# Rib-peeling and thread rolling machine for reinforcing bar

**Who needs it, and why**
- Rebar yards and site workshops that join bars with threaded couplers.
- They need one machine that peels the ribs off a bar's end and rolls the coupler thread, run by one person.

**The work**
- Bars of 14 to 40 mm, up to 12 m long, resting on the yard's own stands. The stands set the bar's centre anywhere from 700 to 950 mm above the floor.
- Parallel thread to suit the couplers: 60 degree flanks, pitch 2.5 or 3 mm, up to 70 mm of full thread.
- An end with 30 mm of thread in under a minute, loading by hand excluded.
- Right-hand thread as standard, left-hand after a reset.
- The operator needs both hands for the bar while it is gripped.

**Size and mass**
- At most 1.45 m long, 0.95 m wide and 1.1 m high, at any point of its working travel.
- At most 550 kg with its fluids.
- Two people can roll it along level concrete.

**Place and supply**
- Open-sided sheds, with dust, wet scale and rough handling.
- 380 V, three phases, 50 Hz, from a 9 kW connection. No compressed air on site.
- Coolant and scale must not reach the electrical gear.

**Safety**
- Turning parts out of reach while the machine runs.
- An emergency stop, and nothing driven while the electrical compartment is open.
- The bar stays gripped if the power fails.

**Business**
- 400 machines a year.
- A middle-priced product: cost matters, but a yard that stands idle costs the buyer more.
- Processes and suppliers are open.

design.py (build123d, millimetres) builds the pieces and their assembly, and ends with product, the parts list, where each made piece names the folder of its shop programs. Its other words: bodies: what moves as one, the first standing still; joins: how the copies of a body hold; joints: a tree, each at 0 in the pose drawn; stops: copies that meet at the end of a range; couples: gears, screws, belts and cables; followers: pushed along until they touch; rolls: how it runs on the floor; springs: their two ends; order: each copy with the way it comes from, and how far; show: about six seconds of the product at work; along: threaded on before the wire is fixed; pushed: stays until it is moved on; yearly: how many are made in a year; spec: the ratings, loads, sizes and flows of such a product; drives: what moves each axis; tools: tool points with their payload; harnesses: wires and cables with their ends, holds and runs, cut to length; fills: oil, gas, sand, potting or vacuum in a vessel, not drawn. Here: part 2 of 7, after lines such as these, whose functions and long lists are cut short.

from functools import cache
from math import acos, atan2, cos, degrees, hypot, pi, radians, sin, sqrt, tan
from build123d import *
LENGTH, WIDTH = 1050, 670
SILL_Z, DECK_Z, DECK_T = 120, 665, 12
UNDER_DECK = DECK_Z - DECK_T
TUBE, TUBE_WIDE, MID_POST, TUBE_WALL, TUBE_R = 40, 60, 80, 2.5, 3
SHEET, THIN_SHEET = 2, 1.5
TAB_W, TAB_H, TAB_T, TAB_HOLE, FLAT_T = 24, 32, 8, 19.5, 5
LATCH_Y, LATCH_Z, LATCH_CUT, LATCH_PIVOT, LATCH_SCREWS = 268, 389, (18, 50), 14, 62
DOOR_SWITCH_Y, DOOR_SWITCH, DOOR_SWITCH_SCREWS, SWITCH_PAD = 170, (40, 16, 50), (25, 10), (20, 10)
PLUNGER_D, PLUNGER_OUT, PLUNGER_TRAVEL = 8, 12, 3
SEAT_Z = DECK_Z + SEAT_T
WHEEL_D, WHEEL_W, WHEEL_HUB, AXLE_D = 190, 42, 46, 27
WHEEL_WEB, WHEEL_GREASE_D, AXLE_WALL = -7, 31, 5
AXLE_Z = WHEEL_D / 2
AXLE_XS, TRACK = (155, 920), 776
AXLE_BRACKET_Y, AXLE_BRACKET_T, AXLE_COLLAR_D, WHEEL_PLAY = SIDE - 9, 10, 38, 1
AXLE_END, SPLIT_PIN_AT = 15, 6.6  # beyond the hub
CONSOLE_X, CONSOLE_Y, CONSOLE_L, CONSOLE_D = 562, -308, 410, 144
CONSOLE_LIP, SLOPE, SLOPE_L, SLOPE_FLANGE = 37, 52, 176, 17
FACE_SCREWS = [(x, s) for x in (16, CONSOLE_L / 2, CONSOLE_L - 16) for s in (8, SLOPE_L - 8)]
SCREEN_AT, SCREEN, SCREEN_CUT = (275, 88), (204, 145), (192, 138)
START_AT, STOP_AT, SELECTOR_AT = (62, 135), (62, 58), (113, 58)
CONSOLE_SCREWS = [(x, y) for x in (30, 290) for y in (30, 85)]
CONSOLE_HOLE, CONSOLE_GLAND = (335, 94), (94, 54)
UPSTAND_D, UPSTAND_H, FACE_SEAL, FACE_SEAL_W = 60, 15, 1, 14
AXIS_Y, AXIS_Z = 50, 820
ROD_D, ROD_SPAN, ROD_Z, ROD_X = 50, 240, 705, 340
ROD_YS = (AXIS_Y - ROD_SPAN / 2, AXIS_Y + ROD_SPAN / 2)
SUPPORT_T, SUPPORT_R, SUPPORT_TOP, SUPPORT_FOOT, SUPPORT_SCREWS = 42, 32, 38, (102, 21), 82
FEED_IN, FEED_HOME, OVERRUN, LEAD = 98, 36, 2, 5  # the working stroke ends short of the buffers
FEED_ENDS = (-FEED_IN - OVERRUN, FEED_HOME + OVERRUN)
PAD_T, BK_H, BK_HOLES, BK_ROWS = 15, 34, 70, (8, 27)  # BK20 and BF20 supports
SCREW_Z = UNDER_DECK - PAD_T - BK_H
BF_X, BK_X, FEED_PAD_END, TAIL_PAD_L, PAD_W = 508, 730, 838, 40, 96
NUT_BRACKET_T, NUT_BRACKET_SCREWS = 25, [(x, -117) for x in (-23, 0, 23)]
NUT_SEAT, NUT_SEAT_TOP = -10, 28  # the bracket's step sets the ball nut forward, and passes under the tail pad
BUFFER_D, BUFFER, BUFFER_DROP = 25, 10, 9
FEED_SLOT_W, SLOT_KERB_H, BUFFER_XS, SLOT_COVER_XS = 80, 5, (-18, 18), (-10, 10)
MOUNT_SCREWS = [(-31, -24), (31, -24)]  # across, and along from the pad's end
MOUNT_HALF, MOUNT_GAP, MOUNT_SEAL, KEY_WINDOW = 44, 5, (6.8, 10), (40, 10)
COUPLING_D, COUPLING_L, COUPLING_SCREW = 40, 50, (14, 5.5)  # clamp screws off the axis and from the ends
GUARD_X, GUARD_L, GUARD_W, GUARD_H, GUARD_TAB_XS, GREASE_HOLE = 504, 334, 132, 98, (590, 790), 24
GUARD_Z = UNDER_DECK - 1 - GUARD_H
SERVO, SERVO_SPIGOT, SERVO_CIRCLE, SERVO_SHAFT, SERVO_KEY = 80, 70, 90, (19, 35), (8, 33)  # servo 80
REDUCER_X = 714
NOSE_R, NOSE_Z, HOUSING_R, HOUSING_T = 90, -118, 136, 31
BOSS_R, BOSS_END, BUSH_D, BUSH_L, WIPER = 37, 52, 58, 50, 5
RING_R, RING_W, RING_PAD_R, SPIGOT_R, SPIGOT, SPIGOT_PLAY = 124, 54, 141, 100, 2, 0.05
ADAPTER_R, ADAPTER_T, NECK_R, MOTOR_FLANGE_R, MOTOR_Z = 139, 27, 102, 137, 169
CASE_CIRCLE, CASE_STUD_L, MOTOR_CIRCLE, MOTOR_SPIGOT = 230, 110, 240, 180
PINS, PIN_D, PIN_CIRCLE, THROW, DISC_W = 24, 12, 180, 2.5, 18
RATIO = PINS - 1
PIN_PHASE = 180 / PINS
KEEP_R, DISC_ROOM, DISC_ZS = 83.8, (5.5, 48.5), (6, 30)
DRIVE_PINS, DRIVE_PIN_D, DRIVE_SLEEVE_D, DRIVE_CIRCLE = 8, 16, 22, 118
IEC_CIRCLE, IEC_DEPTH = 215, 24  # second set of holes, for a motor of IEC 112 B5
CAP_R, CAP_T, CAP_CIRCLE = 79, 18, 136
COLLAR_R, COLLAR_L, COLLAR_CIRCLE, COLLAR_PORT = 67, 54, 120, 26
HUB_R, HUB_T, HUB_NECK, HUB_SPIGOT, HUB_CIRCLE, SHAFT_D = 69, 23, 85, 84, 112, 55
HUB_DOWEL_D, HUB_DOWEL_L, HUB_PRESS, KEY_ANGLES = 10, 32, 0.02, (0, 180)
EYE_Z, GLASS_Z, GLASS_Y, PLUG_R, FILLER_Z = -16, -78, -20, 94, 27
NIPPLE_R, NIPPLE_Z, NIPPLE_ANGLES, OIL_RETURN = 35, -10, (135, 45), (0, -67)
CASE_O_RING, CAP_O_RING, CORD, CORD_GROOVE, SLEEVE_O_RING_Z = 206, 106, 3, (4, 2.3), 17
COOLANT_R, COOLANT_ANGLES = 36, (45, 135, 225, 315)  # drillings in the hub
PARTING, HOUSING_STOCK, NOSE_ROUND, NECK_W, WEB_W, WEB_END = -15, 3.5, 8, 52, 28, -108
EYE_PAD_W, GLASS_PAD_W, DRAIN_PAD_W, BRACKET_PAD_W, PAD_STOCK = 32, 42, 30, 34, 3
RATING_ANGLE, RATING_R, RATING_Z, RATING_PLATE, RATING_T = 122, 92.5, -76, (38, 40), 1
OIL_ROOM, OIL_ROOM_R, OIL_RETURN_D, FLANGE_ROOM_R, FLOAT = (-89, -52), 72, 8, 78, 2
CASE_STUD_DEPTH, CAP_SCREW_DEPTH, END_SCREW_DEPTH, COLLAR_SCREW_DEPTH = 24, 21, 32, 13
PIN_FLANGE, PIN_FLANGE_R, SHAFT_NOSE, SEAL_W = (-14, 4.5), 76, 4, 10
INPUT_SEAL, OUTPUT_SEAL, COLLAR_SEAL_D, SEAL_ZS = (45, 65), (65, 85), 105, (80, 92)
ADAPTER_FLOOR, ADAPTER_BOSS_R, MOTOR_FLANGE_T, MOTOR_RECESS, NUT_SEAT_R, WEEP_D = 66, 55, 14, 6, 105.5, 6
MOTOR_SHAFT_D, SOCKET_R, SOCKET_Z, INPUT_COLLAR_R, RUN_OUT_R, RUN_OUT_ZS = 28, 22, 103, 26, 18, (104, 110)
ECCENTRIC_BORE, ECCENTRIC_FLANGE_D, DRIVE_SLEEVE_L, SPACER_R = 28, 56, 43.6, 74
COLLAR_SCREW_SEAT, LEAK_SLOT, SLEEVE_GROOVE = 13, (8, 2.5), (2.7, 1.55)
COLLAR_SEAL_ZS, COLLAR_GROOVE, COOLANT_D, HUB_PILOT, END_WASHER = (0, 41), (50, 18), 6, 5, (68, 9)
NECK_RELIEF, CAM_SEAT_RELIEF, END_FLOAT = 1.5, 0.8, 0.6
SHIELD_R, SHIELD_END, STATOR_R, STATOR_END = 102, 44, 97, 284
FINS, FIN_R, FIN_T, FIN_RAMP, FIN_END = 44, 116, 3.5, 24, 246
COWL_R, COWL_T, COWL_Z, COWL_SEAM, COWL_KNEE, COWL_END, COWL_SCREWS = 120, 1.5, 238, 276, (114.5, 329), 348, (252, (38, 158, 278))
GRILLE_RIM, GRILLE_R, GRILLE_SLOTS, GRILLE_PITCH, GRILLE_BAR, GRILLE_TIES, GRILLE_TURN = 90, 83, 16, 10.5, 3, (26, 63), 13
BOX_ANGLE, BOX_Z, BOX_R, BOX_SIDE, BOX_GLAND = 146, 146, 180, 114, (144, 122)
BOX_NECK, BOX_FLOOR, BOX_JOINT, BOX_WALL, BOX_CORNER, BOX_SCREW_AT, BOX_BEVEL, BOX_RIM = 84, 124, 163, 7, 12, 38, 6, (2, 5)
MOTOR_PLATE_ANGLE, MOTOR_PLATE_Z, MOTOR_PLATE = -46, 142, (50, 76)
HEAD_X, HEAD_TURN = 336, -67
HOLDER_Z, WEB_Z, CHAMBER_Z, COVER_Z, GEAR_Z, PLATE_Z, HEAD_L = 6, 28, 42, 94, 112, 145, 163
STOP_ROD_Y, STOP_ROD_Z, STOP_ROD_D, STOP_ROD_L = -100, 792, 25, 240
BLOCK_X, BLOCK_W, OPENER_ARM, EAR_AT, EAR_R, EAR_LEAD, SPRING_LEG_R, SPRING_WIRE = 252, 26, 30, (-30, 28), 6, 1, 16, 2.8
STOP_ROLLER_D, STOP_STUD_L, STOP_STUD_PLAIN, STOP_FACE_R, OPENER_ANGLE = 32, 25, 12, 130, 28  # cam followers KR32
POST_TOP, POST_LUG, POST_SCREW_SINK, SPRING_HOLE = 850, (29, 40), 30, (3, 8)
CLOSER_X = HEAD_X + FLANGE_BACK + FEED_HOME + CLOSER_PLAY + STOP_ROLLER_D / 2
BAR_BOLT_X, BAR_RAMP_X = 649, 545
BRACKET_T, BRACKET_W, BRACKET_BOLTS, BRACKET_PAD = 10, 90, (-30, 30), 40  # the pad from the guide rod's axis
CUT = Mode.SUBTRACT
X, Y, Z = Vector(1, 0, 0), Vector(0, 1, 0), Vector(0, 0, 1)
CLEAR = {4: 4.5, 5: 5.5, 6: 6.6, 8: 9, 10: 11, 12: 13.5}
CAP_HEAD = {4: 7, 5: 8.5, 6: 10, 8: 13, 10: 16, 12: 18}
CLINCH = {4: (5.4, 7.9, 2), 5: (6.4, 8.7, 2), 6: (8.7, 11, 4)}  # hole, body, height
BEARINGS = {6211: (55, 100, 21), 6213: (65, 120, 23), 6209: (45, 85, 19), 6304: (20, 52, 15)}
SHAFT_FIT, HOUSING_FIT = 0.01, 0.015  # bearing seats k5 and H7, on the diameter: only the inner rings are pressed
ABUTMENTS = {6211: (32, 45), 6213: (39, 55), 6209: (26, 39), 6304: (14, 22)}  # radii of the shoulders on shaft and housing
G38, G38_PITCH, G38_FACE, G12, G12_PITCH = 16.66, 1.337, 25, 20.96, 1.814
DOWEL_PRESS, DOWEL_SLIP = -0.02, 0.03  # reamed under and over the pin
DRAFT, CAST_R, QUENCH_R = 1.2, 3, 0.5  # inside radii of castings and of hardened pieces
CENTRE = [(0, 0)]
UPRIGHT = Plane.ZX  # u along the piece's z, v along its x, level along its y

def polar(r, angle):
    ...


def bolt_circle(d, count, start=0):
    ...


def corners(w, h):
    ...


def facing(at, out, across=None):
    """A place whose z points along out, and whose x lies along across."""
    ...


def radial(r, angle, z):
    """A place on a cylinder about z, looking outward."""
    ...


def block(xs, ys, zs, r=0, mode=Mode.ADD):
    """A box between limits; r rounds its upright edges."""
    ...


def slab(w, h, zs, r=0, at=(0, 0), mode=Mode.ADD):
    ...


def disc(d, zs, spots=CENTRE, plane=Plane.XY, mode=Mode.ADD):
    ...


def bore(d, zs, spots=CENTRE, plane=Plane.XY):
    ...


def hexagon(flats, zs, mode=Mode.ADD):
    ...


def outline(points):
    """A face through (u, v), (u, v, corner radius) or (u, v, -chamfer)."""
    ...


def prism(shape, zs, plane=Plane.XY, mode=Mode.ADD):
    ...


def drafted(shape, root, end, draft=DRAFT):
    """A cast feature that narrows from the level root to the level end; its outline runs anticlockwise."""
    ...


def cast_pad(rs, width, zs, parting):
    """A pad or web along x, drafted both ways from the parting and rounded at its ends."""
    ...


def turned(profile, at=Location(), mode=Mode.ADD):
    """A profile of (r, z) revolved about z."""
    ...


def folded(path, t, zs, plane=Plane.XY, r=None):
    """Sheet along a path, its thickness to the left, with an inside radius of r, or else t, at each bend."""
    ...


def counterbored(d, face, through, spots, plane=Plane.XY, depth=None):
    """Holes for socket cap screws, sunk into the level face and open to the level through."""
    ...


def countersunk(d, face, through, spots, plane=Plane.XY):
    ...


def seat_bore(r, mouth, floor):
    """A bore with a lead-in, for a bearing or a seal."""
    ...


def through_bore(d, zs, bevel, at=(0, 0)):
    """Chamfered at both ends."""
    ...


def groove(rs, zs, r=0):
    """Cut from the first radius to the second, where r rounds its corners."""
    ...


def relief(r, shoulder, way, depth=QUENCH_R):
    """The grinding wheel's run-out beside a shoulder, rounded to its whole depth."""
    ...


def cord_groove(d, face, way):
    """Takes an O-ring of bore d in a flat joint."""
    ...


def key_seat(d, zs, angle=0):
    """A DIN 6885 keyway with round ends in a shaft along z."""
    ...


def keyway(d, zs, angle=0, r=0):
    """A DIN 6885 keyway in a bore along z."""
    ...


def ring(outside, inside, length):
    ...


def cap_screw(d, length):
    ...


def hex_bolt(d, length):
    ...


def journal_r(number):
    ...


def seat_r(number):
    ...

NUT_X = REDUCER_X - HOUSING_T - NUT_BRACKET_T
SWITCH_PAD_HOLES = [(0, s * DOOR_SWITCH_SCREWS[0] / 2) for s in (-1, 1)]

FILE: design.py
def make_latch_body():
    with BuildPart() as p:
        slab(25, 74, (0, 5), 3)
        slab(LATCH_CUT[0] - 0.4, LATCH_CUT[1] - 0.4, (-18, 0), 1)
        block((-7, 7), (-20, 6), (1, 5), mode=CUT)
        bore(10, (-18, 5), [(0, LATCH_PIVOT)])
        bore(4, (0, 4.5), [(0, s * LATCH_SCREWS / 2) for s in (-1, 1)])
        disc(9, (5, 6.5), [(0, -25)])
    return p.part


def make_latch_lever():
    with BuildPart() as p:
        disc(9.9, (-18.1, 5.1))
        prism([(7, 5.1), (7, 9), (-8, 29), (-13, 25), (-4, 13), (-4, 5.1)], (-6.5, 6.5), Plane.YZ)
        slab(7, 7, (-21, -18.1))
        bore(4, (-21, -11))
    return p.part


def make_latch_cam():
    with BuildPart() as p:
        block((-8, 24), (-8, 8), (-3, 0), 5)
        slab(7, 7, (-3, 0), mode=CUT)
        for s in (-1, 1):  # ramps draw the door onto its seal
            prism([(s * 3, 0), (s * 8, 0), (s * 8, -2)], (10, 24), Plane.YZ, CUT)
    return p.part


def make_switch_pad():
    with BuildPart() as p:
        slab(SWITCH_PAD[0], DOOR_SWITCH[0], (-SWITCH_PAD[1], 0))
        bore(5, (-SWITCH_PAD[1], 0), SWITCH_PAD_HOLES)
    return p.part


def make_door_switch():
    """The plunger leaves its face along z."""
    (w, h, length), (span, back) = DOOR_SWITCH, DOOR_SWITCH_SCREWS
    with BuildPart() as p:
        slab(w, h, (-length, 0), 2)
        disc(h - 2, (0, PLUNGER_OUT / 2))
        bore(PLUNGER_D + 0.1, (-PLUNGER_OUT - PLUNGER_TRAVEL, PLUNGER_OUT))
        bore(CLEAR[5], (-h, h), [(-back, s * span / 2) for s in (-1, 1)], UPRIGHT)
    return p.part


def make_door_plunger():
    """Pressed in by the shut door."""
    with BuildPart() as p:
        turned([(0, -PLUNGER_OUT), (PLUNGER_D / 2, -PLUNGER_OUT), (PLUNGER_D / 2, PLUNGER_OUT, 2), (0, PLUNGER_OUT)])
    return p.part


def make_pedal_socket():
    with BuildPart() as p:
        disc(44, (0, 3))
        hexagon(32, (3, 12))
        disc(24, (-TUBE - 10, 20))
        bore(15, (10, 20))
    return p.part


@cache
def make_axle_bracket():
    high, zs = SILL_Z - AXLE_Z, (-AXLE_BRACKET_T / 2, AXLE_BRACKET_T / 2)
    with BuildPart() as p:
        prism([(-45, high), (-20, -24, 14), (20, -24, 14), (45, high)], zs)
        bore(AXLE_D + 0.3, zs)
    return p.part


@cache
def make_axle():
    hub_end = (TRACK + WHEEL_HUB) / 2
    with BuildPart() as p:
        disc(AXLE_D, (-hub_end - AXLE_END, hub_end + AXLE_END))
        bore(AXLE_D - 2 * AXLE_WALL, (-hub_end - AXLE_END, hub_end + AXLE_END))
        bore(5, (-AXLE_D, AXLE_D), [(0, s * (hub_end + SPLIT_PIN_AT)) for s in (-1, 1)], Plane.XZ)
    return p.part


def make_axle_collar():
    """A length of tube between bracket and hub keeps the wheel off the cabinet."""
    length = (TRACK - WHEEL_HUB - AXLE_BRACKET_T) / 2 - AXLE_BRACKET_Y - WHEEL_PLAY
    return ring(AXLE_COLLAR_D, AXLE_COLLAR_D - 2 * AXLE_WALL, length)


@cache
def make_wheel():
    """Five pockets in its outer face leave broad spokes on a web, at which the mould parts."""
    r, w, hole = WHEEL_D / 2, WHEEL_W / 2, AXLE_D / 2 + 0.25
    half = [(hole, WHEEL_HUB / 2, -1), (28, WHEEL_HUB / 2), (29, 13, 3), (r - 10, 13, 3), (r - 9, w, 2), (r - 0.6, w, 4)]
    with BuildPart() as pocket:
        with BuildSketch() as mouth:
            add(outline([(32, -10), (90, -29), (90, 29), (32, 10)]))
            Circle(r - 11, mode=Mode.INTERSECT)
            fillet(mouth.vertices(), 6)
        drafted(mouth.sketch.face(), w, WHEEL_WEB, 2)
        fillet(pocket.edges().group_by(Axis.Z)[0], 3)
    with BuildPart() as p:
        turned(half + [(r, WHEEL_WEB)] + [(q[0], -q[1], *q[2:]) for q in half[::-1]])
        with PolarLocations(0, 5):
            add(pocket.part, mode=CUT)
        groove((0, WHEEL_GREASE_D / 2), (-7, 7))
    return p.part


@cache
def make_split_pin():
    """Its legs are spread after fitting."""
    with BuildPart() as p:
        disc(4.9, (-AXLE_D / 2 - 1, 15))
        with Locations(Pos(0, 0, 18.6) * Rot(90, 0, 0)):
            Torus(3.8, 1.8)
        for s in (-1, 1):
            prism([(0, -13.4), (s * 2, -13.4), (s * 8, -22), (s * 6, -23.4), (0, -15)], (-1.2, 1.2), Plane.XZ)
    return p.part


# ---------------------------------------------------------------- console
SLOPE_WAY = Vector(polar(1, SLOPE))
CONSOLE_KNEE = Vector(0, CONSOLE_LIP)
CONSOLE_TOP = CONSOLE_KNEE + SLOPE_WAY * SLOPE_L
FACE = facing((0, 0, CONSOLE_LIP), (0, -SLOPE_WAY.Y, SLOPE_WAY.X), X)


def make_console_base():
    with BuildPart() as p:
        folded([CONSOLE_KNEE + SLOPE_WAY * SLOPE_FLANGE, CONSOLE_KNEE, (0, 0), (CONSOLE_D - SHEET, 0)], SHEET, (SHEET, CONSOLE_L - SHEET), Plane.YZ)
        bore(CLINCH[5][0], (-SHEET, 0), FACE_SCREWS[::2], Plane(FACE))
        bore(CLEAR[6], (0, SHEET), CONSOLE_SCREWS)
        bore(UPSTAND_D + 8, (0, SHEET), [CONSOLE_HOLE])
    return p.part


def make_console_back():
    with BuildPart() as p:
        folded([(CONSOLE_D, 0), (CONSOLE_D, CONSOLE_TOP.Y), CONSOLE_TOP, CONSOLE_TOP - SLOPE_WAY * SLOPE_FLANGE], SHEET, (SHEET, CONSOLE_L - SHEET), Plane.YZ)
        bore(CLINCH[5][0], (-SHEET, 0), FACE_SCREWS[1::2], Plane(FACE))
    return p.part


def make_console_end():
    bend = 2 * SHEET
    with BuildPart() as p:
        prism([(0, 0, bend), (CONSOLE_D, 0), (CONSOLE_D, CONSOLE_TOP.Y, bend), (CONSOLE_TOP.X, CONSOLE_TOP.Y, bend), (0, CONSOLE_LIP, bend)], (0, SHEET))
    return p.part


def make_console_gland_end():
    with BuildPart() as p:
        add(make_console_end())
        bore(25.5, (0, SHEET), [CONSOLE_GLAND])
    return p.part


def make_console_face():
    zs = (0, THIN_SHEET)
    with BuildPart() as p:
        block((0, CONSOLE_L), (0, SLOPE_L), zs, 2)
        slab(*SCREEN_CUT, zs, at=SCREEN_AT, mode=CUT)
        bore(22.5, zs, [STOP_AT, SELECTOR_AT])  # 22 hole
        bore(16.2, zs, [START_AT])
        bore(CLEAR[5], zs, FACE_SCREWS)
    return p.part


def make_face_seal():
    """Foam, a third of which the face squeezes."""
    zs, w = (-1.5 * FACE_SEAL, 0), FACE_SEAL_W
    with BuildPart() as p:
        block((0, CONSOLE_L), (0, SLOPE_L), zs, 2)
        block((w, CONSOLE_L - w), (w, SLOPE_L - w), zs, mode=CUT)
        bore(CLEAR[5], zs, FACE_SCREWS)
    return p.part


def make_touch_screen():
    w, h = SCREEN_CUT
    with BuildPart() as p:
        slab(*SCREEN, (0, 5), 3)
        chamfer(p.edges().group_by(Axis.Z)[-1], 1)
        slab(158, 92, (3, 5), at=(0, 6), mode=CUT)
        slab(w - 1, h - 1, (-30, 0), 2)
        for s in (-1, 1):  # slots for the clamps
            block((s * (w / 2 - 5), s * w / 2), (-10, 10), (-14, -11), mode=CUT)
    return p.part


def make_screen_glass():
    with BuildPart() as p:
        slab(154, 88, (0, 1))
    return p.part


@cache
def make_screen_clamp():
    with BuildPart() as p:
        prism([(-4.5, -11), (-4.5, -14), (8, -14), (8, -THIN_SHEET), (2, -THIN_SHEET), (2, -11)], (-9.9, 9.9), Plane.XZ)
    return p.part


@cache
def switch_body(d, bezel, high, deep):
    """A panel switch with a threaded barrel; its knob runs in the bore."""
    with BuildPart() as p:
        turned([(0, -deep), (d / 2 - 1, -deep), (d / 2 - 1, -14), (d / 2, -14), (d / 2, 0), (bezel / 2, 0), (bezel / 2, high, 1), (0, high)])
        bore(d - 5, (-10, high))
        groove((d / 2 - 1.5, d / 2), (5 - deep, 7 - deep))
    return p.part


def make_stop_mushroom():
    with BuildPart() as p:
        turned([(0, -6), (8.45, -6), (8.45, 14), (17, 14), (17, 22, 3), (0, 24)])
    return p.part


def make_start_plunger():
    with BuildPart() as p:
        turned([(0, -8), (5.45, -8), (5.45, 5, 1), (0, 5)])
    return p.part


@cache
def switch_knob(d, high):
    with BuildPart() as p:
        disc(16.9, (-10, high + 1))
        slab(6, d, (high + 0.2, high + 12), 2)
    return p.part


# ---------------------------------------------------------------- guides and feed
ROD_SPOTS = [(s * ROD_SPAN / 2, ROD_Z - AXIS_Z) for s in (-1, 1)]  # seen along the spindle
SUPPORT_SOLE, SUPPORT_MID = SEAT_Z - ROD_Z, SUPPORT_T / 2
SUPPORT_SEATS = [facing((s * SUPPORT_SCREWS / 2, SUPPORT_SOLE + SUPPORT_FOOT[1], SUPPORT_MID), Y) for s in (-1, 1)]
POST_ROD = (STOP_ROD_Y - ROD_YS[0], STOP_ROD_Z - ROD_Z)
POST_SPRING, POST_SCREW = (POST_ROD[0], POST_ROD[1] - SPRING_LEG_R), facing((POST_ROD[0], POST_TOP - ROD_Z, 7), Y)
POST_ROLLER = facing((AXIS_Y - STOP_FACE_R - ROD_YS[0], AXIS_Z - ROD_Z, CLOSER_X - ROD_X), X)
POST_LUG_END = POST_ROLLER.position.Z + 13


@cache
def make_guide_rod():
    """Hardened, ground and plated shafting, h6 as sold."""
    with BuildPart() as p:
        disc(ROD_D, (0, LENGTH - ROD_X))
        chamfer(p.edges().filter_by(GeomType.CIRCLE), 2)
    return p.part


def support_casting(post=False, stock=0):
    """Parted in the middle of its thickness; stock lies under the sole."""
    (w, h), r, sole = SUPPORT_FOOT, SUPPORT_R, SUPPORT_SOLE - 0.5 - stock
    foot, top, inner = SUPPORT_SOLE + h + 2, POST_TOP - ROD_Z, POST_ROLLER.position.X + PAD_STOCK
    if post:
        crown = [(r, r, 26), (inner, r, 10), (inner, top, CAST_R), (-w / 2, top, CAST_R)]
    else:
        crown = [(r, SUPPORT_TOP, r - 6), (-r, SUPPORT_TOP, r - 6), (-r, foot, CAST_R), (-w / 2, foot, 2)]
    with BuildPart() as p:
        for end in (0, POST_LUG_END if post else SUPPORT_T):
            drafted([(-w / 2, sole), (w / 2, sole), (w / 2, foot, 2), (r, foot, CAST_R), *crown], SUPPORT_MID, end)
        if post:  # of the added thickness only the lug of the closing roller stays
            u, v = inner - POST_LUG[0], top - POST_LUG[1]
            with BuildPart(mode=CUT) as beside:
                drafted([(-w, 2 * sole), (w, 2 * sole), (w, v), (u, v, CAST_R), (u, 2 * top), (-w, 2 * top)], POST_LUG_END, SUPPORT_T)
                fillet(beside.edges().group_by(Axis.Z)[0], CAST_R)
    return p.part


def support_holes():
    slab(2 * SUPPORT_FOOT[0], 2, (0, SUPPORT_T), at=(0, SUPPORT_SOLE - 1), mode=CUT)
    r = ROD_D / 2 + 0.015
    turned([(0, 0), (r + 1, 0), (r, 1), (r, SUPPORT_T - 1), (r + 1, SUPPORT_T), (0, SUPPORT_T)], mode=CUT)
    for seat in SUPPORT_SEATS:
        bore(CLEAR[10], (-SUPPORT_FOOT[1], 0), plane=Plane(seat))
        bore(CAP_HEAD[10] + 1, (0, POST_TOP - DECK_Z), plane=Plane(seat))


@cache
def make_rod_support():
    with BuildPart() as p:
        add(support_casting())
        support_holes()
        bore(10, (0, SUPPORT_TOP), [(SUPPORT_MID, 0)], UPRIGHT)
    return p.part


def make_stop_post():
    """The near front rod support, which also carries the stop rod and the closing roller."""
    with BuildPart() as p:
        add(support_casting(post=True))
        support_holes()
        bore(6, (0, SUPPORT_R), [(0, SUPPORT_MID)], Plane.YZ)
        bore(STOP_ROD_D, (0, SUPPORT_T), [POST_ROD])
        bore(SPRING_HOLE[0], (0, SPRING_HOLE[1]), [POST_SPRING])
        bore(8, (STOP_ROD_Z - POST_TOP, 0), plane=Plane(POST_SCREW))
        bore(CLEAR[8], (-POST_SCREW_SINK, 0), plane=Plane(POST_SCREW))
        bore(12, (-POST_LUG[0], 0), plane=Plane(POST_ROLLER))  # reamed for the stud's shank, and M12 x 1.5 beyond
        bore(STOP_ROLLER_D + 4, (0, PAD_STOCK), plane=Plane(POST_ROLLER))
    return p.part


BALL_NUT_HOLES = [polar(25.5, a + b) for a in (0, 180) for b in (-45, 0, 45)]  # ball nut 25
NUT_NIPPLE = radial(24, -90, -5)
BRACKET_HOLES = [(x, y + AXIS_Z - SCREW_Z) for x, y in NUT_BRACKET_SCREWS]
BUFFER_SPOTS = [(x, DECK_Z - BUFFER_DROP - SCREW_Z) for x in BUFFER_XS]
SLOT_COVER_Z = DECK_Z + SLOT_KERB_H + 1.5
SLOT_COVER_SPOTS = [(x, SLOT_COVER_Z + 11 - SCREW_Z) for x in SLOT_COVER_XS]
SERVO_SCREWS = bolt_circle(SERVO_CIRCLE, 4, 45)


def make_nut_bracket():
    """Hangs from the reducer's flange through the deck."""
    zs = (NUT_SEAT, NUT_BRACKET_T)
    with BuildPart() as p:
        block((-35, 35), (-32, AXIS_Z - SCREW_Z - 100), zs, 4)
        block((-PAD_W / 2, PAD_W / 2), (NUT_SEAT_TOP, AXIS_Z - SCREW_Z), (NUT_SEAT, 0), mode=CUT)
        bore(40, zs)  # nut housing 25
        bore(6, (NUT_SEAT, NUT_SEAT + 18), BALL_NUT_HOLES)
        bore(CLEAR[12], zs, BRACKET_HOLES)
        bore(6, zs, BUFFER_SPOTS)
        bore(5, (0, 14), SLOT_COVER_SPOTS)
    return p.part


def make_slot_cover():
    """Travels with the nut bracket, which hangs through its window, and roofs the slot over the whole feed."""
    t, travel = THIN_SHEET, FEED_ENDS[1] - FEED_ENDS[0] + BUFFER + 10
    with BuildPart() as p:
        block((-travel, NUT_BRACKET_T + travel), (-FEED_SLOT_W / 2 - 14, FEED_SLOT_W / 2 + 14), (0, t), 6)
        block((-3 * t, NUT_BRACKET_T + 0.5), (-35.5, 35.5), (0, t), 1, CUT)
        folded([(-4 * t, 0), (0, 0), (0, 18)], t, (-20, 20), Plane.XZ)
        bore(CLEAR[5], (-t, 0), [(y, z + SCREW_Z - SLOT_COVER_Z) for y, z in SLOT_COVER_SPOTS], Plane.YZ)
    return p.part


def make_screw_guard():
    """A trough from the chip tray to the partition that keeps splashes off the ball screw; the nut is greased through its drain hole."""
    t, w = THIN_SHEET, GUARD_W / 2 + THIN_SHEET
    knee = 3 * t
    with BuildPart() as p:
        folded([(-w, GUARD_H), (-w, 0), (w, 0), (w, GUARD_H)], t, (0, GUARD_L), Plane.YZ)
        block((0, knee), (-w, w), (0, knee), mode=CUT)
        folded([(0, GUARD_H), (0, 0), (knee, 0)], t, (knee - w, w - knee), Plane.XZ)
        bore(CLEAR[6], (-w, w), [(x - GUARD_X, UNDER_DECK - TAB_HOLE - GUARD_Z) for x in GUARD_TAB_XS], Plane.XZ)
        bore(GREASE_HOLE, (0, t), [(NUT_X + NUT_SEAT + NUT_NIPPLE.position.Z + FEED_HOME - GUARD_X, 0)])
    return p.part


@cache
def make_buffer():
    with BuildPart() as p:
        disc(BUFFER_D, (0, BUFFER))
        disc(6, (-10, 0))
    return p.part


def make_ball_screw():
    """Origin at the shoulder of the fixed end (screw end 20)."""
    with BuildPart() as p:
        disc(19.96, (BF_X + 2 - BK_X, 0))
        disc(24.9, (BF_X + 21 - BK_X, 0))
        disc(20, (0, 53))
        disc(17, (53, 78))
    return p.part


def make_ball_nut():
    with BuildPart() as p:
        disc(62, (-10, 0))
        slab(62, 48, (-10, 0), mode=Mode.INTERSECT)
        disc(39.98, (0, 40))
        bore(25, (-10, 40))
        bore(CLEAR[6], (-10, 0), BALL_NUT_HOLES)
        bore(6, (-12, 0), plane=Plane(NUT_NIPPLE))
    return p.part


def screw_support(length, rows, seat):
    """Hangs from its base."""
    with BuildPart() as p:
        block((-44, 44), (BK_H - 50, BK_H), (0, length))
        block((-26, 26), (BK_H - 60, 0), (0, length))
        bore(seat, (0, length))
        bore(CLEAR[8], (BK_H - 50, BK_H), [(z, s * BK_HOLES / 2) for z in rows for s in (-1, 1)], UPRIGHT)
    return p.part


def make_coupling():
    """The heads of its two clamp screws look down."""
    (off, back), half = COUPLING_SCREW, COUPLING_L / 2
    with BuildPart() as p:
        disc(COUPLING_D, (0, COUPLING_L))
        bore(17, (0, half))
        bore(SERVO_SHAFT[0], (half, COUPLING_L))
        keyway(SERVO_SHAFT[0], (half, COUPLING_L), -90)
        for head in (facing((off, -5, z), -Y) for z in (back, COUPLING_L - back)):
            bore(CAP_HEAD[5] + 0.5, (0, COUPLING_D), plane=Plane(head))
            add(head * cap_screw(5, 10))
    return p.part


def make_feed_motor_mount():
    """A key reaches the coupling's clamp screw through the window in its underside."""
    h, (width, depth) = MOUNT_HALF, KEY_WINDOW
    with BuildPart() as p:
        block((-h, h), (-h, BK_H), (-12, 0))
        block((-h, h), (BK_H - 12, BK_H), (-36, -12))
        block((-h, h), (-h, h), (0, 10))
        bore(SERVO_SPIGOT, (6, 10))  # servo 80 input
        bore(COUPLING_D + 3, (-12, 6))
        block((-width / 2, width / 2), (-h, 0), (-12, depth - 12), mode=CUT)
        bore(6, (-9, 10), SERVO_SCREWS)
        bore(CLEAR[8], (BK_H - 12, BK_H), [(z, x) for x, z in MOUNT_SCREWS], UPRIGHT)
    return p.part


def make_mount_seal():
    """A foam frame round the mount's flange, squeezed by the partition's edge and the deck."""
    side, (width, t) = 2 * MOUNT_HALF, MOUNT_SEAL
    with BuildPart() as p:
        slab(side + 2 * width, side + 2 * width, (-t, 0))
        slab(side, side, (-t, 0), mode=CUT)
    return p.part


@cache
def make_servo_case():
    """Servo 80: the flange's face is z = 0, the shaft points to +z."""
    with BuildPart() as p:
        slab(SERVO, SERVO, (-95, 0), 4)
        for spot in corners(SERVO, SERVO):
            slab(30, 30, (-95, -8), 4, spot, CUT)
        disc(72, (-122, -95))
        block((-14, 14), (-54, -34), (-90, -66), 2)
        block((-11, 11), (-50, -30), (-118, -98), 2)
        disc(SERVO_SPIGOT - 0.03, (0, 3))
        bore(SERVO_SHAFT[0] + 0.1, (-90, 3))
        bore(CLEAR[6], (-8, 0), SERVO_SCREWS)
    return p.part


@cache
def make_servo_shaft():
    with BuildPart() as p:
        disc(SERVO_SHAFT[0], (-90, SERVO_SHAFT[1]))
        key_seat(SERVO_SHAFT[0], SERVO_KEY)
    return p.part


# ---------------------------------------------------------------- reducer inside
CASE_STUDS = bolt_circle(CASE_CIRCLE, 8, 22.5)
CAP_SCREWS = bolt_circle(CAP_CIRCLE, 6)
COLLAR_SCREWS = bolt_circle(COLLAR_CIRCLE, 3, 90)
MOTOR_BOLTS, IEC_BOLTS = bolt_circle(MOTOR_CIRCLE, 4, 45), bolt_circle(IEC_CIRCLE, 4)
HUB_SCREWS, HUB_DOWELS = bolt_circle(HUB_CIRCLE, 6, 30), bolt_circle(HUB_CIRCLE, 2)
HUB_Z = HEAD_X + HEAD_L - REDUCER_X
CAP_Z = NOSE_Z - CAP_T
COLLAR_Z, HUB_END = CAP_Z - COLLAR_L, CAP_Z - 2
BEARING_ZS = {6211: NOSE_Z + 3, 6213: -42, 6304: -11, 6209: 56}
HUB_KEY, ECCENTRIC_KEY, MOTOR_KEY = (HUB_Z + 2, HUB_Z + 72), (8, 44), (-55, -5)
BRACKET_ZS = [BAR_BOLT_X + z - REDUCER_X for z in BRACKET_BOLTS]
RING_PINS = bolt_circle(PIN_CIRCLE, PINS, PIN_PHASE)
DRIVE_PIN_SPOTS = bolt_circle(DRIVE_CIRCLE, DRIVE_PINS, PIN_PHASE - HEAD_TURN)

DISC_HOLES, DISC_OIL_HOLES, DISC_BORE = bolt_circle(DRIVE_CIRCLE, DRIVE_PINS), bolt_circle(140, 4, 180 / DRIVE_PINS), 75
COOLANT_SPOTS, HUB_PORT = [polar(COOLANT_R, a) for a in COOLANT_ANGLES], COLLAR_Z + COLLAR_PORT - HUB_Z
BEARING_ENDS = {number: z + BEARINGS[number][2] for number, z in BEARING_ZS.items()}
BRACKET_SEAT = [(-46, -HOUSING_R - 12), (46, -HOUSING_R - 12), (46, -PLUG_R - 4, 10), (-46, -PLUG_R - 4, 10)]
BOSS_ISLAND_D = 2 * (BOSS_R + CAST_R)  # stays when the joint face is cut
PAD_ROOT = 6 - HOUSING_T
RATING = radial(RATING_R, RATING_ANGLE, PAD_ROOT) * Rot(DRAFT, 0, 0) * Pos(0, RATING_Z - PAD_ROOT)
ECCENTRIC_FLANGE = (DISC_ROOM[0] + 19, DISC_ROOM[1] - 19)
EYE, DRAIN, GLASS = radial(HOUSING_R + PAD_STOCK, 90, EYE_Z), radial(PLUG_R, -90, GLASS_Z), facing((-PLUG_R, GLASS_Y, GLASS_Z), -X)
NIPPLES = [Pos(*spot) * radial(NIPPLE_R, angle, NIPPLE_Z) for spot, angle in zip(ROD_SPOTS, NIPPLE_ANGLES)]
FILLER, WEEP, INLET = radial(RING_PAD_R - 2, 90, FILLER_Z), radial(NECK_R, -90, 120), radial(COLLAR_R - 2, 0, COLLAR_PORT)
# place, thread, pitch, depth, spot face
HOUSING_PORTS = [(EYE, 8, 1.25, 18, 21), (GLASS, 20, 1.5, 34, 31), (DRAIN, 10, 1, 28, 21), *((at, 6, 1, 12, 10) for at in NIPPLES)]


@cache
def housing_casting():
    """The outside as it is cast, parted in the flange, with stock on its end faces."""
    front, wall, back, tail = NOSE_Z - HOUSING_STOCK, -HOUSING_T - 2, HOUSING_STOCK, BOSS_END + HOUSING_STOCK
    reach, arms, slope = hypot(*ROD_SPOTS[0]), [Rot(0, 0, degrees(atan2(y, x))) for x, y in ROD_SPOTS], tan(radians(DRAFT))
    on_nose = lambda r, width, end: cast_pad((OIL_ROOM_R - 12, r), width, (end, PARTING), PAD_ROOT)
    pads = [*(arm * on_nose(reach, WEB_W, WEB_END) for arm in arms),
            Pos(0, GLASS_Y) * Rot(0, 0, 180) * on_nose(PLUG_R + PAD_STOCK, GLASS_PAD_W, GLASS_Z - GLASS_PAD_W / 2),
            Rot(0, 0, -90) * on_nose(PLUG_R + PAD_STOCK, DRAIN_PAD_W, GLASS_Z - DRAIN_PAD_W / 2),
            Rot(0, 0, RATING_ANGLE) * on_nose(RATING_R, RATING_PLATE[0] + 12, RATING_Z - RATING_PLATE[1] / 2 - 4),
            Pos(*ROD_SPOTS[0]) * Rot(0, 0, 180) * cast_pad((0, BRACKET_PAD + PAD_STOCK + 1), BRACKET_PAD_W, (BRACKET_ZS[0] - 15, PARTING + 6), PARTING)]
    with BuildSketch() as flange:
        Circle(HOUSING_R)
        for place, length, width in (*((arm, reach, NECK_W) for arm in arms), (Rot(0, 0, 90), HOUSING_R + 2 * PAD_STOCK, EYE_PAD_W)):
            with Locations(place):
                Rectangle(length, width, align=(Align.MIN, Align.CENTER))
        fillet(flange.vertices().filter_by(lambda v: abs(v.Y) > 1 and hypot(v.X, v.Y) < HOUSING_R + 1), 2)
        fillet(flange.vertices().group_by(Axis.Y)[-1], CAST_R + 1)
    with BuildPart() as p:
        for end in (wall, back):
            drafted(flange.sketch.face(), PARTING, end)
        ends = p.edges().group_by(Axis.Z)
        fillet(ends[0] + ends[-1], CAST_R)
        turned([(0, front), (NOSE_R - 2, front, NOSE_ROUND), (NOSE_R + 1, wall + 1), (0, wall + 1)])
        fillet(p.edges(Select.NEW), 2 * CAST_R)
        turned([(0, 0), (KEEP_R + 4, 0), (KEEP_R + 3, DISC_ROOM[0] + back), (0, DISC_ROOM[0] + back)])
        fillet(p.edges(Select.NEW), CAST_R)
        for spot in ROD_SPOTS:
            turned([(0, front), (BOSS_R - slope * (PARTING - front), front), (BOSS_R, PARTING), (BOSS_R - slope * (tail - PARTING), tail), (0, tail)], Pos(*spot) * Rot(0, 0, -90))
            fillet(p.edges(Select.NEW), CAST_R)
        for pad in pads:
            add(pad)
            fillet(p.edges(Select.NEW), CAST_R)
    return p.part


def make_reducer_housing():
    """One casting with the two bosses that slide on the guide rods."""
    (near, low), spigot, floor = ROD_SPOTS[0], SPIGOT_R - SPIGOT_PLAY, BEARING_ZS[6213] - FLOAT
    with BuildPart() as p:
        # machined faces: the nose, the joint with the pin ring and its spigot, the ends of the bosses
        slab(2 * ROD_SPAN, 2 * ROD_SPAN, (NOSE_Z, 0))
        disc(BOSS_ISLAND_D, (0, BOSS_END), ROD_SPOTS)
        turned([(0, 0), (spigot, 0), (spigot, SPIGOT - 0.1, -0.4), (KEEP_R, SPIGOT - 0.1), (KEEP_R, DISC_ROOM[0], -0.5), (0, DISC_ROOM[0])])
        # bearing 6211 locates the shaft, and 6213 has room behind it; the oil room between them is cored
        seat_bore(seat_r(6211), NOSE_Z, BEARING_ENDS[6211])
        seat_bore(seat_r(6213), BEARING_ENDS[6213], floor)
        bore(2 * ABUTMENTS[6211][1], (NOSE_Z, OIL_ROOM[0]))
        bore(2 * ABUTMENTS[6213][1], (OIL_ROOM[1], floor))
        bore(2 * FLANGE_ROOM_R, (BEARING_ENDS[6213], DISC_ROOM[0]))
        groove((0, OIL_ROOM_R), OIL_ROOM, 2 * CAST_R)
        bore(OIL_RETURN_D, (sum(OIL_ROOM) / 2, BEARING_ENDS[6213]), [OIL_RETURN])
        for spot in ROD_SPOTS:
            through_bore(BUSH_D, (NOSE_Z, BOSS_END), 0.5, spot)
        # faces of the pads
        block((near - BRACKET_PAD - 5, near - BRACKET_PAD), (low - BRACKET_PAD_W, low + BRACKET_PAD_W), (NOSE_Z, 0), mode=CUT)
        prism(BRACKET_SEAT, (NOSE_Z, -HOUSING_T), mode=CUT)
        bore(10, (-CASE_STUD_DEPTH, 0), CASE_STUDS)
        bore(8, (NOSE_Z, NOSE_Z + CAP_SCREW_DEPTH), CAP_SCREWS)
        bore(12, (-HOUSING_T, -5), NUT_BRACKET_SCREWS)
        bore(10, (near - BRACKET_PAD, near), [(low, z) for z in BRACKET_ZS], Plane.YZ)
        for place, d, _, depth, spot_face in HOUSING_PORTS:
            bore(d, (-depth, 0), plane=Plane(place))
            bore(spot_face, (0, PAD_STOCK + 1), plane=Plane(place))
        add(housing_casting(), mode=Mode.INTERSECT)
    return p.part


def make_rating_plate():
    with BuildPart() as p:
        slab(*RATING_PLATE, (0, RATING_T), 2)
    return p.part


def ring_casting(end):
    """The outside as it is cast, parted in the middle and reaching end beyond each face."""
    with BuildSketch() as plan:
        Circle(RING_PAD_R)
        add(outline([(0, 0), polar(220, 45), polar(220, 135)]), mode=Mode.INTERSECT)
        Circle(RING_R + 0.5)
        fillet(plan.vertices().filter_by(lambda v: v.Y > 1), 4)
    with BuildPart() as p:
        for level in (-end, RING_W + end):
            drafted(plan.sketch.face(), RING_W / 2, level)
    return p.part


def make_pin_ring():
    with BuildPart() as p:
        add(ring_casting(0))
        bore(PIN_CIRCLE, (0, RING_W))
        bore(PIN_D + 0.02, (0, RING_W), RING_PINS)
        for face, way in ((0, 1), (RING_W, -1)):
            turned([(0, face), (SPIGOT_R + 0.4, face), (SPIGOT_R, face + way * 0.4), (SPIGOT_R, face + way * SPIGOT), (0, face + way * SPIGOT)], mode=CUT)
            cord_groove(CASE_O_RING, face, way)
        bore(CLEAR[10], (0, RING_W), CASE_STUDS)
        bore(10, (80 - RING_PAD_R, 0), plane=Plane(FILLER))
        bore(24, (0, 3), plane=Plane(FILLER))
    return p.part


ADAPTER_BACK, ADAPTER_ROOM_R = RING_W + ADAPTER_T, MOTOR_SPIGOT / 2 - 3
ADAPTER_WAIST = [(ADAPTER_R, ADAPTER_BACK + 2, 2 * CAST_R), (NECK_R, ADAPTER_BACK + 3, CAST_R), (NECK_R, MOTOR_Z - MOTOR_FLANGE_T - 1.5, 5),
                 (MOTOR_FLANGE_R, MOTOR_Z - MOTOR_FLANGE_T, CAST_R)]
ADAPTER_ROOM = [(ADAPTER_BOSS_R - 1, SEAL_ZS[1], CAST_R), (ADAPTER_BOSS_R + 1, ADAPTER_FLOOR, 2 * CAST_R), (ADAPTER_ROOM_R, ADAPTER_FLOOR, 2 * CAST_R)]


def make_motor_adapter():
    step, spigot = RING_W - SPIGOT + 0.1, SPIGOT_R - SPIGOT_PLAY
    with BuildPart() as p:
        turned([(0, RING_W), (ADAPTER_R, RING_W), *ADAPTER_WAIST, (MOTOR_FLANGE_R, MOTOR_Z), (0, MOTOR_Z)])
        turned([(0, DISC_ROOM[1]), (KEEP_R, DISC_ROOM[1], -0.5), (KEEP_R, step), (spigot, step, -0.4), (spigot, RING_W), (0, RING_W)])  # spigot of the pin ring
        turned([(0, SEAL_ZS[1]), *ADAPTER_ROOM, (ADAPTER_ROOM_R, MOTOR_Z), (0, MOTOR_Z)], mode=CUT)
        seat_bore(MOTOR_SPIGOT / 2, MOTOR_Z, MOTOR_Z - MOTOR_RECESS)
        seat_bore(seat_r(6209), DISC_ROOM[1], BEARING_ENDS[6209] + END_FLOAT)
        seat_bore(INPUT_SEAL[1] / 2, *SEAL_ZS[::-1])
        bore(2 * ABUTMENTS[6209][1], (BEARING_ZS[6209], BEARING_ENDS[6209] + FLOAT))
        bore(sum(INPUT_SEAL) / 2, (BEARING_ZS[6209], SEAL_ZS[1]))
        groove((NUT_SEAT_R, ADAPTER_R), (ADAPTER_BACK, ADAPTER_BACK + 6))  # seat of the nuts
        bore(CLEAR[10], (RING_W, ADAPTER_BACK), CASE_STUDS)
        bore(12, (MOTOR_Z - MOTOR_FLANGE_T - 2, MOTOR_Z), MOTOR_BOLTS)
        bore(12, (MOTOR_Z - IEC_DEPTH, MOTOR_Z), IEC_BOLTS)  # IEC 112 B5 input
        bore(WEEP_D, (ADAPTER_ROOM_R - NECK_R - 1, 0), plane=Plane(WEEP))  # shows a leak of the input seal
    return p.part


def make_nose_cap():
    """Its spigot clamps the outer ring of bearing 6211."""
    spigot, end = BEARINGS[6211][1] / 2 - 0.03, BEARING_ZS[6211] - CAP_Z
    with BuildPart() as p:
        turned([(0, 0), (CAP_R, 0, -2), (CAP_R, CAP_T, -0.5), (spigot, CAP_T), (spigot, end, -0.5), (0, end)])
        seat_bore(OUTPUT_SEAL[1] / 2, 0, SEAL_W + 2)
        bore(2 * ABUTMENTS[6211][1], (SEAL_W + 5, end))
        bore(OUTPUT_SEAL[0] + 7, (0, end))
        cord_groove(CAP_O_RING, CAP_T, -1)
        counterbored(8, 0, CAP_T, CAP_SCREWS)
        bore(5, (0, COLLAR_SCREW_DEPTH), COLLAR_SCREWS)
    return p.part


def make_coolant_collar():
    """Stands still round the hub; its groove feeds the hub's drillings between two lip seals."""
    r, width = COLLAR_GROOVE
    with BuildPart() as p:
        turned([(0, 0), (COLLAR_R, 0, -1), (COLLAR_R, COLLAR_L, -0.5), (0, COLLAR_L)])
        bore(HUB_NECK + 1, (0, COLLAR_L))
        seat_bore(COLLAR_SEAL_D / 2, 0, SEAL_W)
        seat_bore(COLLAR_SEAL_D / 2, COLLAR_L, COLLAR_SEAL_ZS[1])
        groove((0, r), (COLLAR_PORT - width / 2, COLLAR_PORT + width / 2))
        counterbored(5, 0, COLLAR_L, COLLAR_SCREWS, depth=COLLAR_SCREW_SEAT)
        bore(G38, (-20, 0), plane=Plane(INLET))  # G3/8 port
        bore(G38_FACE, (0, PAD_STOCK), plane=Plane(INLET))
        slab(LEAK_SLOT[0], COLLAR_R, (COLLAR_L - LEAK_SLOT[1], COLLAR_L), at=(0, -COLLAR_R), mode=CUT)  # lets a leak out before it reaches the oil seal
    return p.part


def make_output_shaft():
    nose, front, rear, pilot = HUB_Z - SHAFT_NOSE, BEARING_ENDS[6211], BEARING_ENDS[6213], BEARING_ZS[6304]
    neck, collar, lead_in = ABUTMENTS[6211][0], ABUTMENTS[6213][0], BEARING_ZS[6213] - 1
    with BuildPart() as p:
        turned([(0, nose), (journal_r(6211), nose, -1.5), (journal_r(6211), front), (neck, front, -0.5), (neck, lead_in - 2), (journal_r(6213), lead_in),
                (journal_r(6213), rear), (collar, rear, -0.5), (collar, PIN_FLANGE[0], 2), *((PIN_FLANGE_R, z, -1) for z in PIN_FLANGE), (0, PIN_FLANGE[1])])
        relief(journal_r(6211), front, -1)
        relief(journal_r(6213), rear, -1)
        seat_bore(seat_r(6304), PIN_FLANGE[1], pilot)
        bore(2 * ABUTMENTS[6304][1], (pilot - FLOAT, pilot))
        bore(DRIVE_PIN_D - 0.04, PIN_FLANGE, DRIVE_PIN_SPOTS)
        bore(12, (nose, nose + END_SCREW_DEPTH))
        for angle in KEY_ANGLES:
            key_seat(SHAFT_D, HUB_KEY, angle)
    return p.part


def make_seal_sleeve():
    """The output seal's hardened race; an O-ring closes its bore."""
    race, length, (width, depth) = OUTPUT_SEAL[0] / 2, BEARING_ZS[6211] - HUB_END, SLEEVE_GROOVE
    with BuildPart() as p:
        turned([(0, 0), (race - 0.8, 0), (race, 2), (race, length, -0.5), (0, length)])
        through_bore(SHAFT_D + 0.05, (0, length), 1)
        groove((0, SHAFT_D / 2 + depth), (SLEEVE_O_RING_Z - width / 2, SLEEVE_O_RING_Z + width / 2), QUENCH_R)
    return p.part


def make_hub():
    """Tight on the shaft and twice keyed, as the torque reverses on every bar; it is drawn on by the end thread, and off by its own six."""
    zs, neck, spigot = (-HUB_PILOT, HUB_END - HUB_Z), HUB_NECK / 2, HUB_SPIGOT / 2 - 0.02
    with BuildPart() as p:
        turned([(0, zs[0]), (spigot, zs[0], -1), (spigot, 0), (HUB_R, 0, -0.5), (HUB_R, HUB_T, -1), (neck, HUB_T), (neck, zs[1] - 3), (neck - 1, zs[1]), (0, zs[1])])
        relief(neck, HUB_T, 1, NECK_RELIEF)
        through_bore(SHAFT_D + SHAFT_FIT - HUB_PRESS, zs, 1)  # keyed hub 55
        for angle in KEY_ANGLES:
            keyway(SHAFT_D, zs, angle, QUENCH_R)
        bore(10, (0, HUB_T), HUB_SCREWS)
        bore(HUB_DOWEL_D + DOWEL_PRESS, (0, HUB_T), HUB_DOWELS)
        bore(COOLANT_D, (zs[0], HUB_PORT + COOLANT_D / 2), COOLANT_SPOTS)
        for angle in COOLANT_ANGLES:
            bore(COOLANT_D, (0, neck - COOLANT_R + 1), plane=Plane(radial(COOLANT_R, angle, HUB_PORT)))
    return p.part


def make_end_washer():
    """Bedded in sealant, it covers the keyways against the coolant."""
    d, t = END_WASHER
    with BuildPart() as p:
        turned([(0, 0), (d / 2, 0, -1), (d / 2, t, -0.3), (0, t)])
        countersunk(12, 0, t, CENTRE)
    return p.part


def make_input_shaft():
    tip, step, end = BEARING_ZS[6304], BEARING_ENDS[6304], MOTOR_Z - SHAFT_NOSE
    pilot, cam_seat, race = journal_r(6304), ECCENTRIC_BORE / 2 - 0.01, journal_r(6209)
    with BuildPart() as p:
        turned([(0, tip), (pilot, tip, -1), (pilot, step), (cam_seat, step, -0.5), (cam_seat, DISC_ROOM[1]), (INPUT_COLLAR_R, DISC_ROOM[1], -0.5),
                (INPUT_COLLAR_R, BEARING_ZS[6209], -0.5), (race, BEARING_ZS[6209]), (race, SEAL_ZS[1] + 2), (SOCKET_R, SEAL_ZS[1] + 4), (SOCKET_R, end, -1), (0, end)])
        relief(pilot, step, -1)
        relief(cam_seat, DISC_ROOM[1], -1, CAM_SEAT_RELIEF)
        relief(race, BEARING_ZS[6209], 1)
        key_seat(ECCENTRIC_BORE, ECCENTRIC_KEY, 90)
        seat_bore(MOTOR_SHAFT_D / 2 + 0.01, end, SOCKET_Z)  # keyed hub 28
        groove((0, RUN_OUT_R), RUN_OUT_ZS, QUENCH_R)
        keyway(MOTOR_SHAFT_D, (sum(RUN_OUT_ZS) / 2, end), 90, QUENCH_R)
    return p.part


def make_double_eccentric():
    r, zs = journal_r(6209), (BEARING_ENDS[6304], DISC_ROOM[1])
    with BuildPart() as p:
        disc(ECCENTRIC_BORE + 2, (zs[0], DISC_ROOM[0]))
        disc(ECCENTRIC_FLANGE_D, ECCENTRIC_FLANGE)
        for end, shoulder, throw in zip(DISC_ROOM, ECCENTRIC_FLANGE, (THROW, -THROW)):
            turned([(0, end), (r, end, -0.5), (r, shoulder), (0, shoulder)], Pos(throw, 0))
        seat_bore(ECCENTRIC_BORE / 2 + 0.01, *zs[::-1])
        keyway(ECCENTRIC_BORE, zs, 90)
    return p.part


def cycloid_point(angle):
    """The path of a ring pin as the disc sees it, less the pin's radius and the play."""
    path = Vector(polar(PIN_CIRCLE / 2, angle)) - Vector(polar(THROW, PINS * angle))
    normal = Vector(polar(PIN_CIRCLE / 2, angle)) - Vector(polar(THROW * PINS, PINS * angle))
    return path - normal.normalized() * (PIN_D / 2 + 0.06)


@cache
def make_cycloid_disc():
    """Each lobe is six arcs through points of the cycloid."""
    parts = (-0.07, 0.07, 0.14, 0.3, 0.7, 0.86, 0.93)
    arcs = [Edge.make_three_point_arc(*(cycloid_point(360 * (lobe + t) / RATIO) for t in (a, (a + b) / 2, b))) for lobe in range(RATIO) for a, b in zip(parts, parts[1:])]
    with BuildPart() as p:
        prism(Face(Wire(arcs)), (0, DISC_W))
        bore(DISC_BORE, (0, DISC_W))  # outer race of the eccentric bearing
        bore(DRIVE_SLEEVE_D + 2 * THROW + 0.1, (0, DISC_W), DISC_HOLES)
        bore(6.6, (0, DISC_W), DISC_OIL_HOLES)
    return p.part


def make_disc_spacer():
    width = DISC_ZS[1] - DISC_ZS[0] - DISC_W - 0.2
    with BuildPart() as p:
        turned([(SPACER_R, 0, -0.4), (KEEP_R, 0, -0.4), (KEEP_R, width, -0.4), (SPACER_R, width, -0.4)])
    return p.part


@cache
def make_pin_sleeve():
    inside, outside = DRIVE_PIN_D / 2 + 0.02, DRIVE_SLEEVE_D / 2
    with BuildPart() as p:
        turned([(inside, 0, -0.4), (outside, 0, -0.5), (outside, DRIVE_SLEEVE_L, -0.5), (inside, DRIVE_SLEEVE_L, -0.4)])
    return p.part


MOTOR_PLATE_SEAT = radial(FIN_R, MOTOR_PLATE_ANGLE, MOTOR_PLATE_Z)


def fan_cowl():
    """Drawn sheet with a step at its seam and a sunk grille."""
    t, (knee_r, knee_z), face, crown = COWL_T, COWL_KNEE, COWL_END - COWL_T, GRILLE_RIM + 7
    with BuildPart() as p:
        turned([(COWL_R, COWL_Z), (COWL_R, COWL_SEAM - t), (COWL_R - 1, COWL_SEAM), (knee_r, knee_z, 14), (crown, COWL_END, 5), (GRILLE_RIM + t, COWL_END), (GRILLE_RIM, face), (0, face),
                (0, face - t), (crown, face - t), (knee_r - t, knee_z - 1, 14), (COWL_R - 1 - t, COWL_SEAM - t), (COWL_R - t, COWL_SEAM - 2 * t), (COWL_R - t, COWL_Z)])
        with BuildSketch(Plane.XY.offset(face).rotated((0, 0, GRILLE_TURN))):
            for v in (GRILLE_PITCH * (k - (GRILLE_SLOTS - 1) / 2) for k in range(GRILLE_SLOTS)):
                with Locations((0, v)):
                    RectangleRounded(2 * sqrt(GRILLE_R**2 - v**2), GRILLE_PITCH - GRILLE_BAR, 2)
            with GridLocations(GRILLE_TIES[0], 0, 2, 1):
                Rectangle(GRILLE_BAR, GRILLE_TIES[1], mode=CUT)
            with GridLocations(0, GRILLE_TIES[1] - GRILLE_PITCH, 1, 2):  # the end cells between the ties are left closed
                Rectangle(GRILLE_TIES[0], GRILLE_PITCH, mode=CUT)
        extrude(amount=-t, mode=CUT)
    return p.part


def terminal_box():
    """Stands along z, with the motor's axis at z = 0."""
    with BuildPart() as p:
        slab(BOX_SIDE, BOX_SIDE, (BOX_JOINT, BOX_R), BOX_CORNER)
        chamfer(p.edges().group_by(Axis.Z)[-1], BOX_BEVEL)
        slab(BOX_SIDE + 2 * BOX_RIM[0], BOX_SIDE + 2 * BOX_RIM[0], (BOX_JOINT, BOX_JOINT + BOX_RIM[1]), BOX_CORNER + BOX_RIM[0])
        slab(BOX_SIDE, BOX_SIDE, (BOX_FLOOR, BOX_JOINT), BOX_CORNER)
        slab(BOX_NECK, BOX_NECK, (STATOR_R - BOX_CORNER, BOX_FLOOR), BOX_CORNER)
        slab(BOX_SIDE - 2 * BOX_WALL, BOX_SIDE - 2 * BOX_WALL, (BOX_FLOOR + 3, BOX_R - BOX_WALL), mode=CUT)
        with Locations(*[(s * BOX_SCREW_AT, s * BOX_SCREW_AT, BOX_R) for s in (-1, 1)]):
            add(hex_bolt(5, 5))
    return p.part
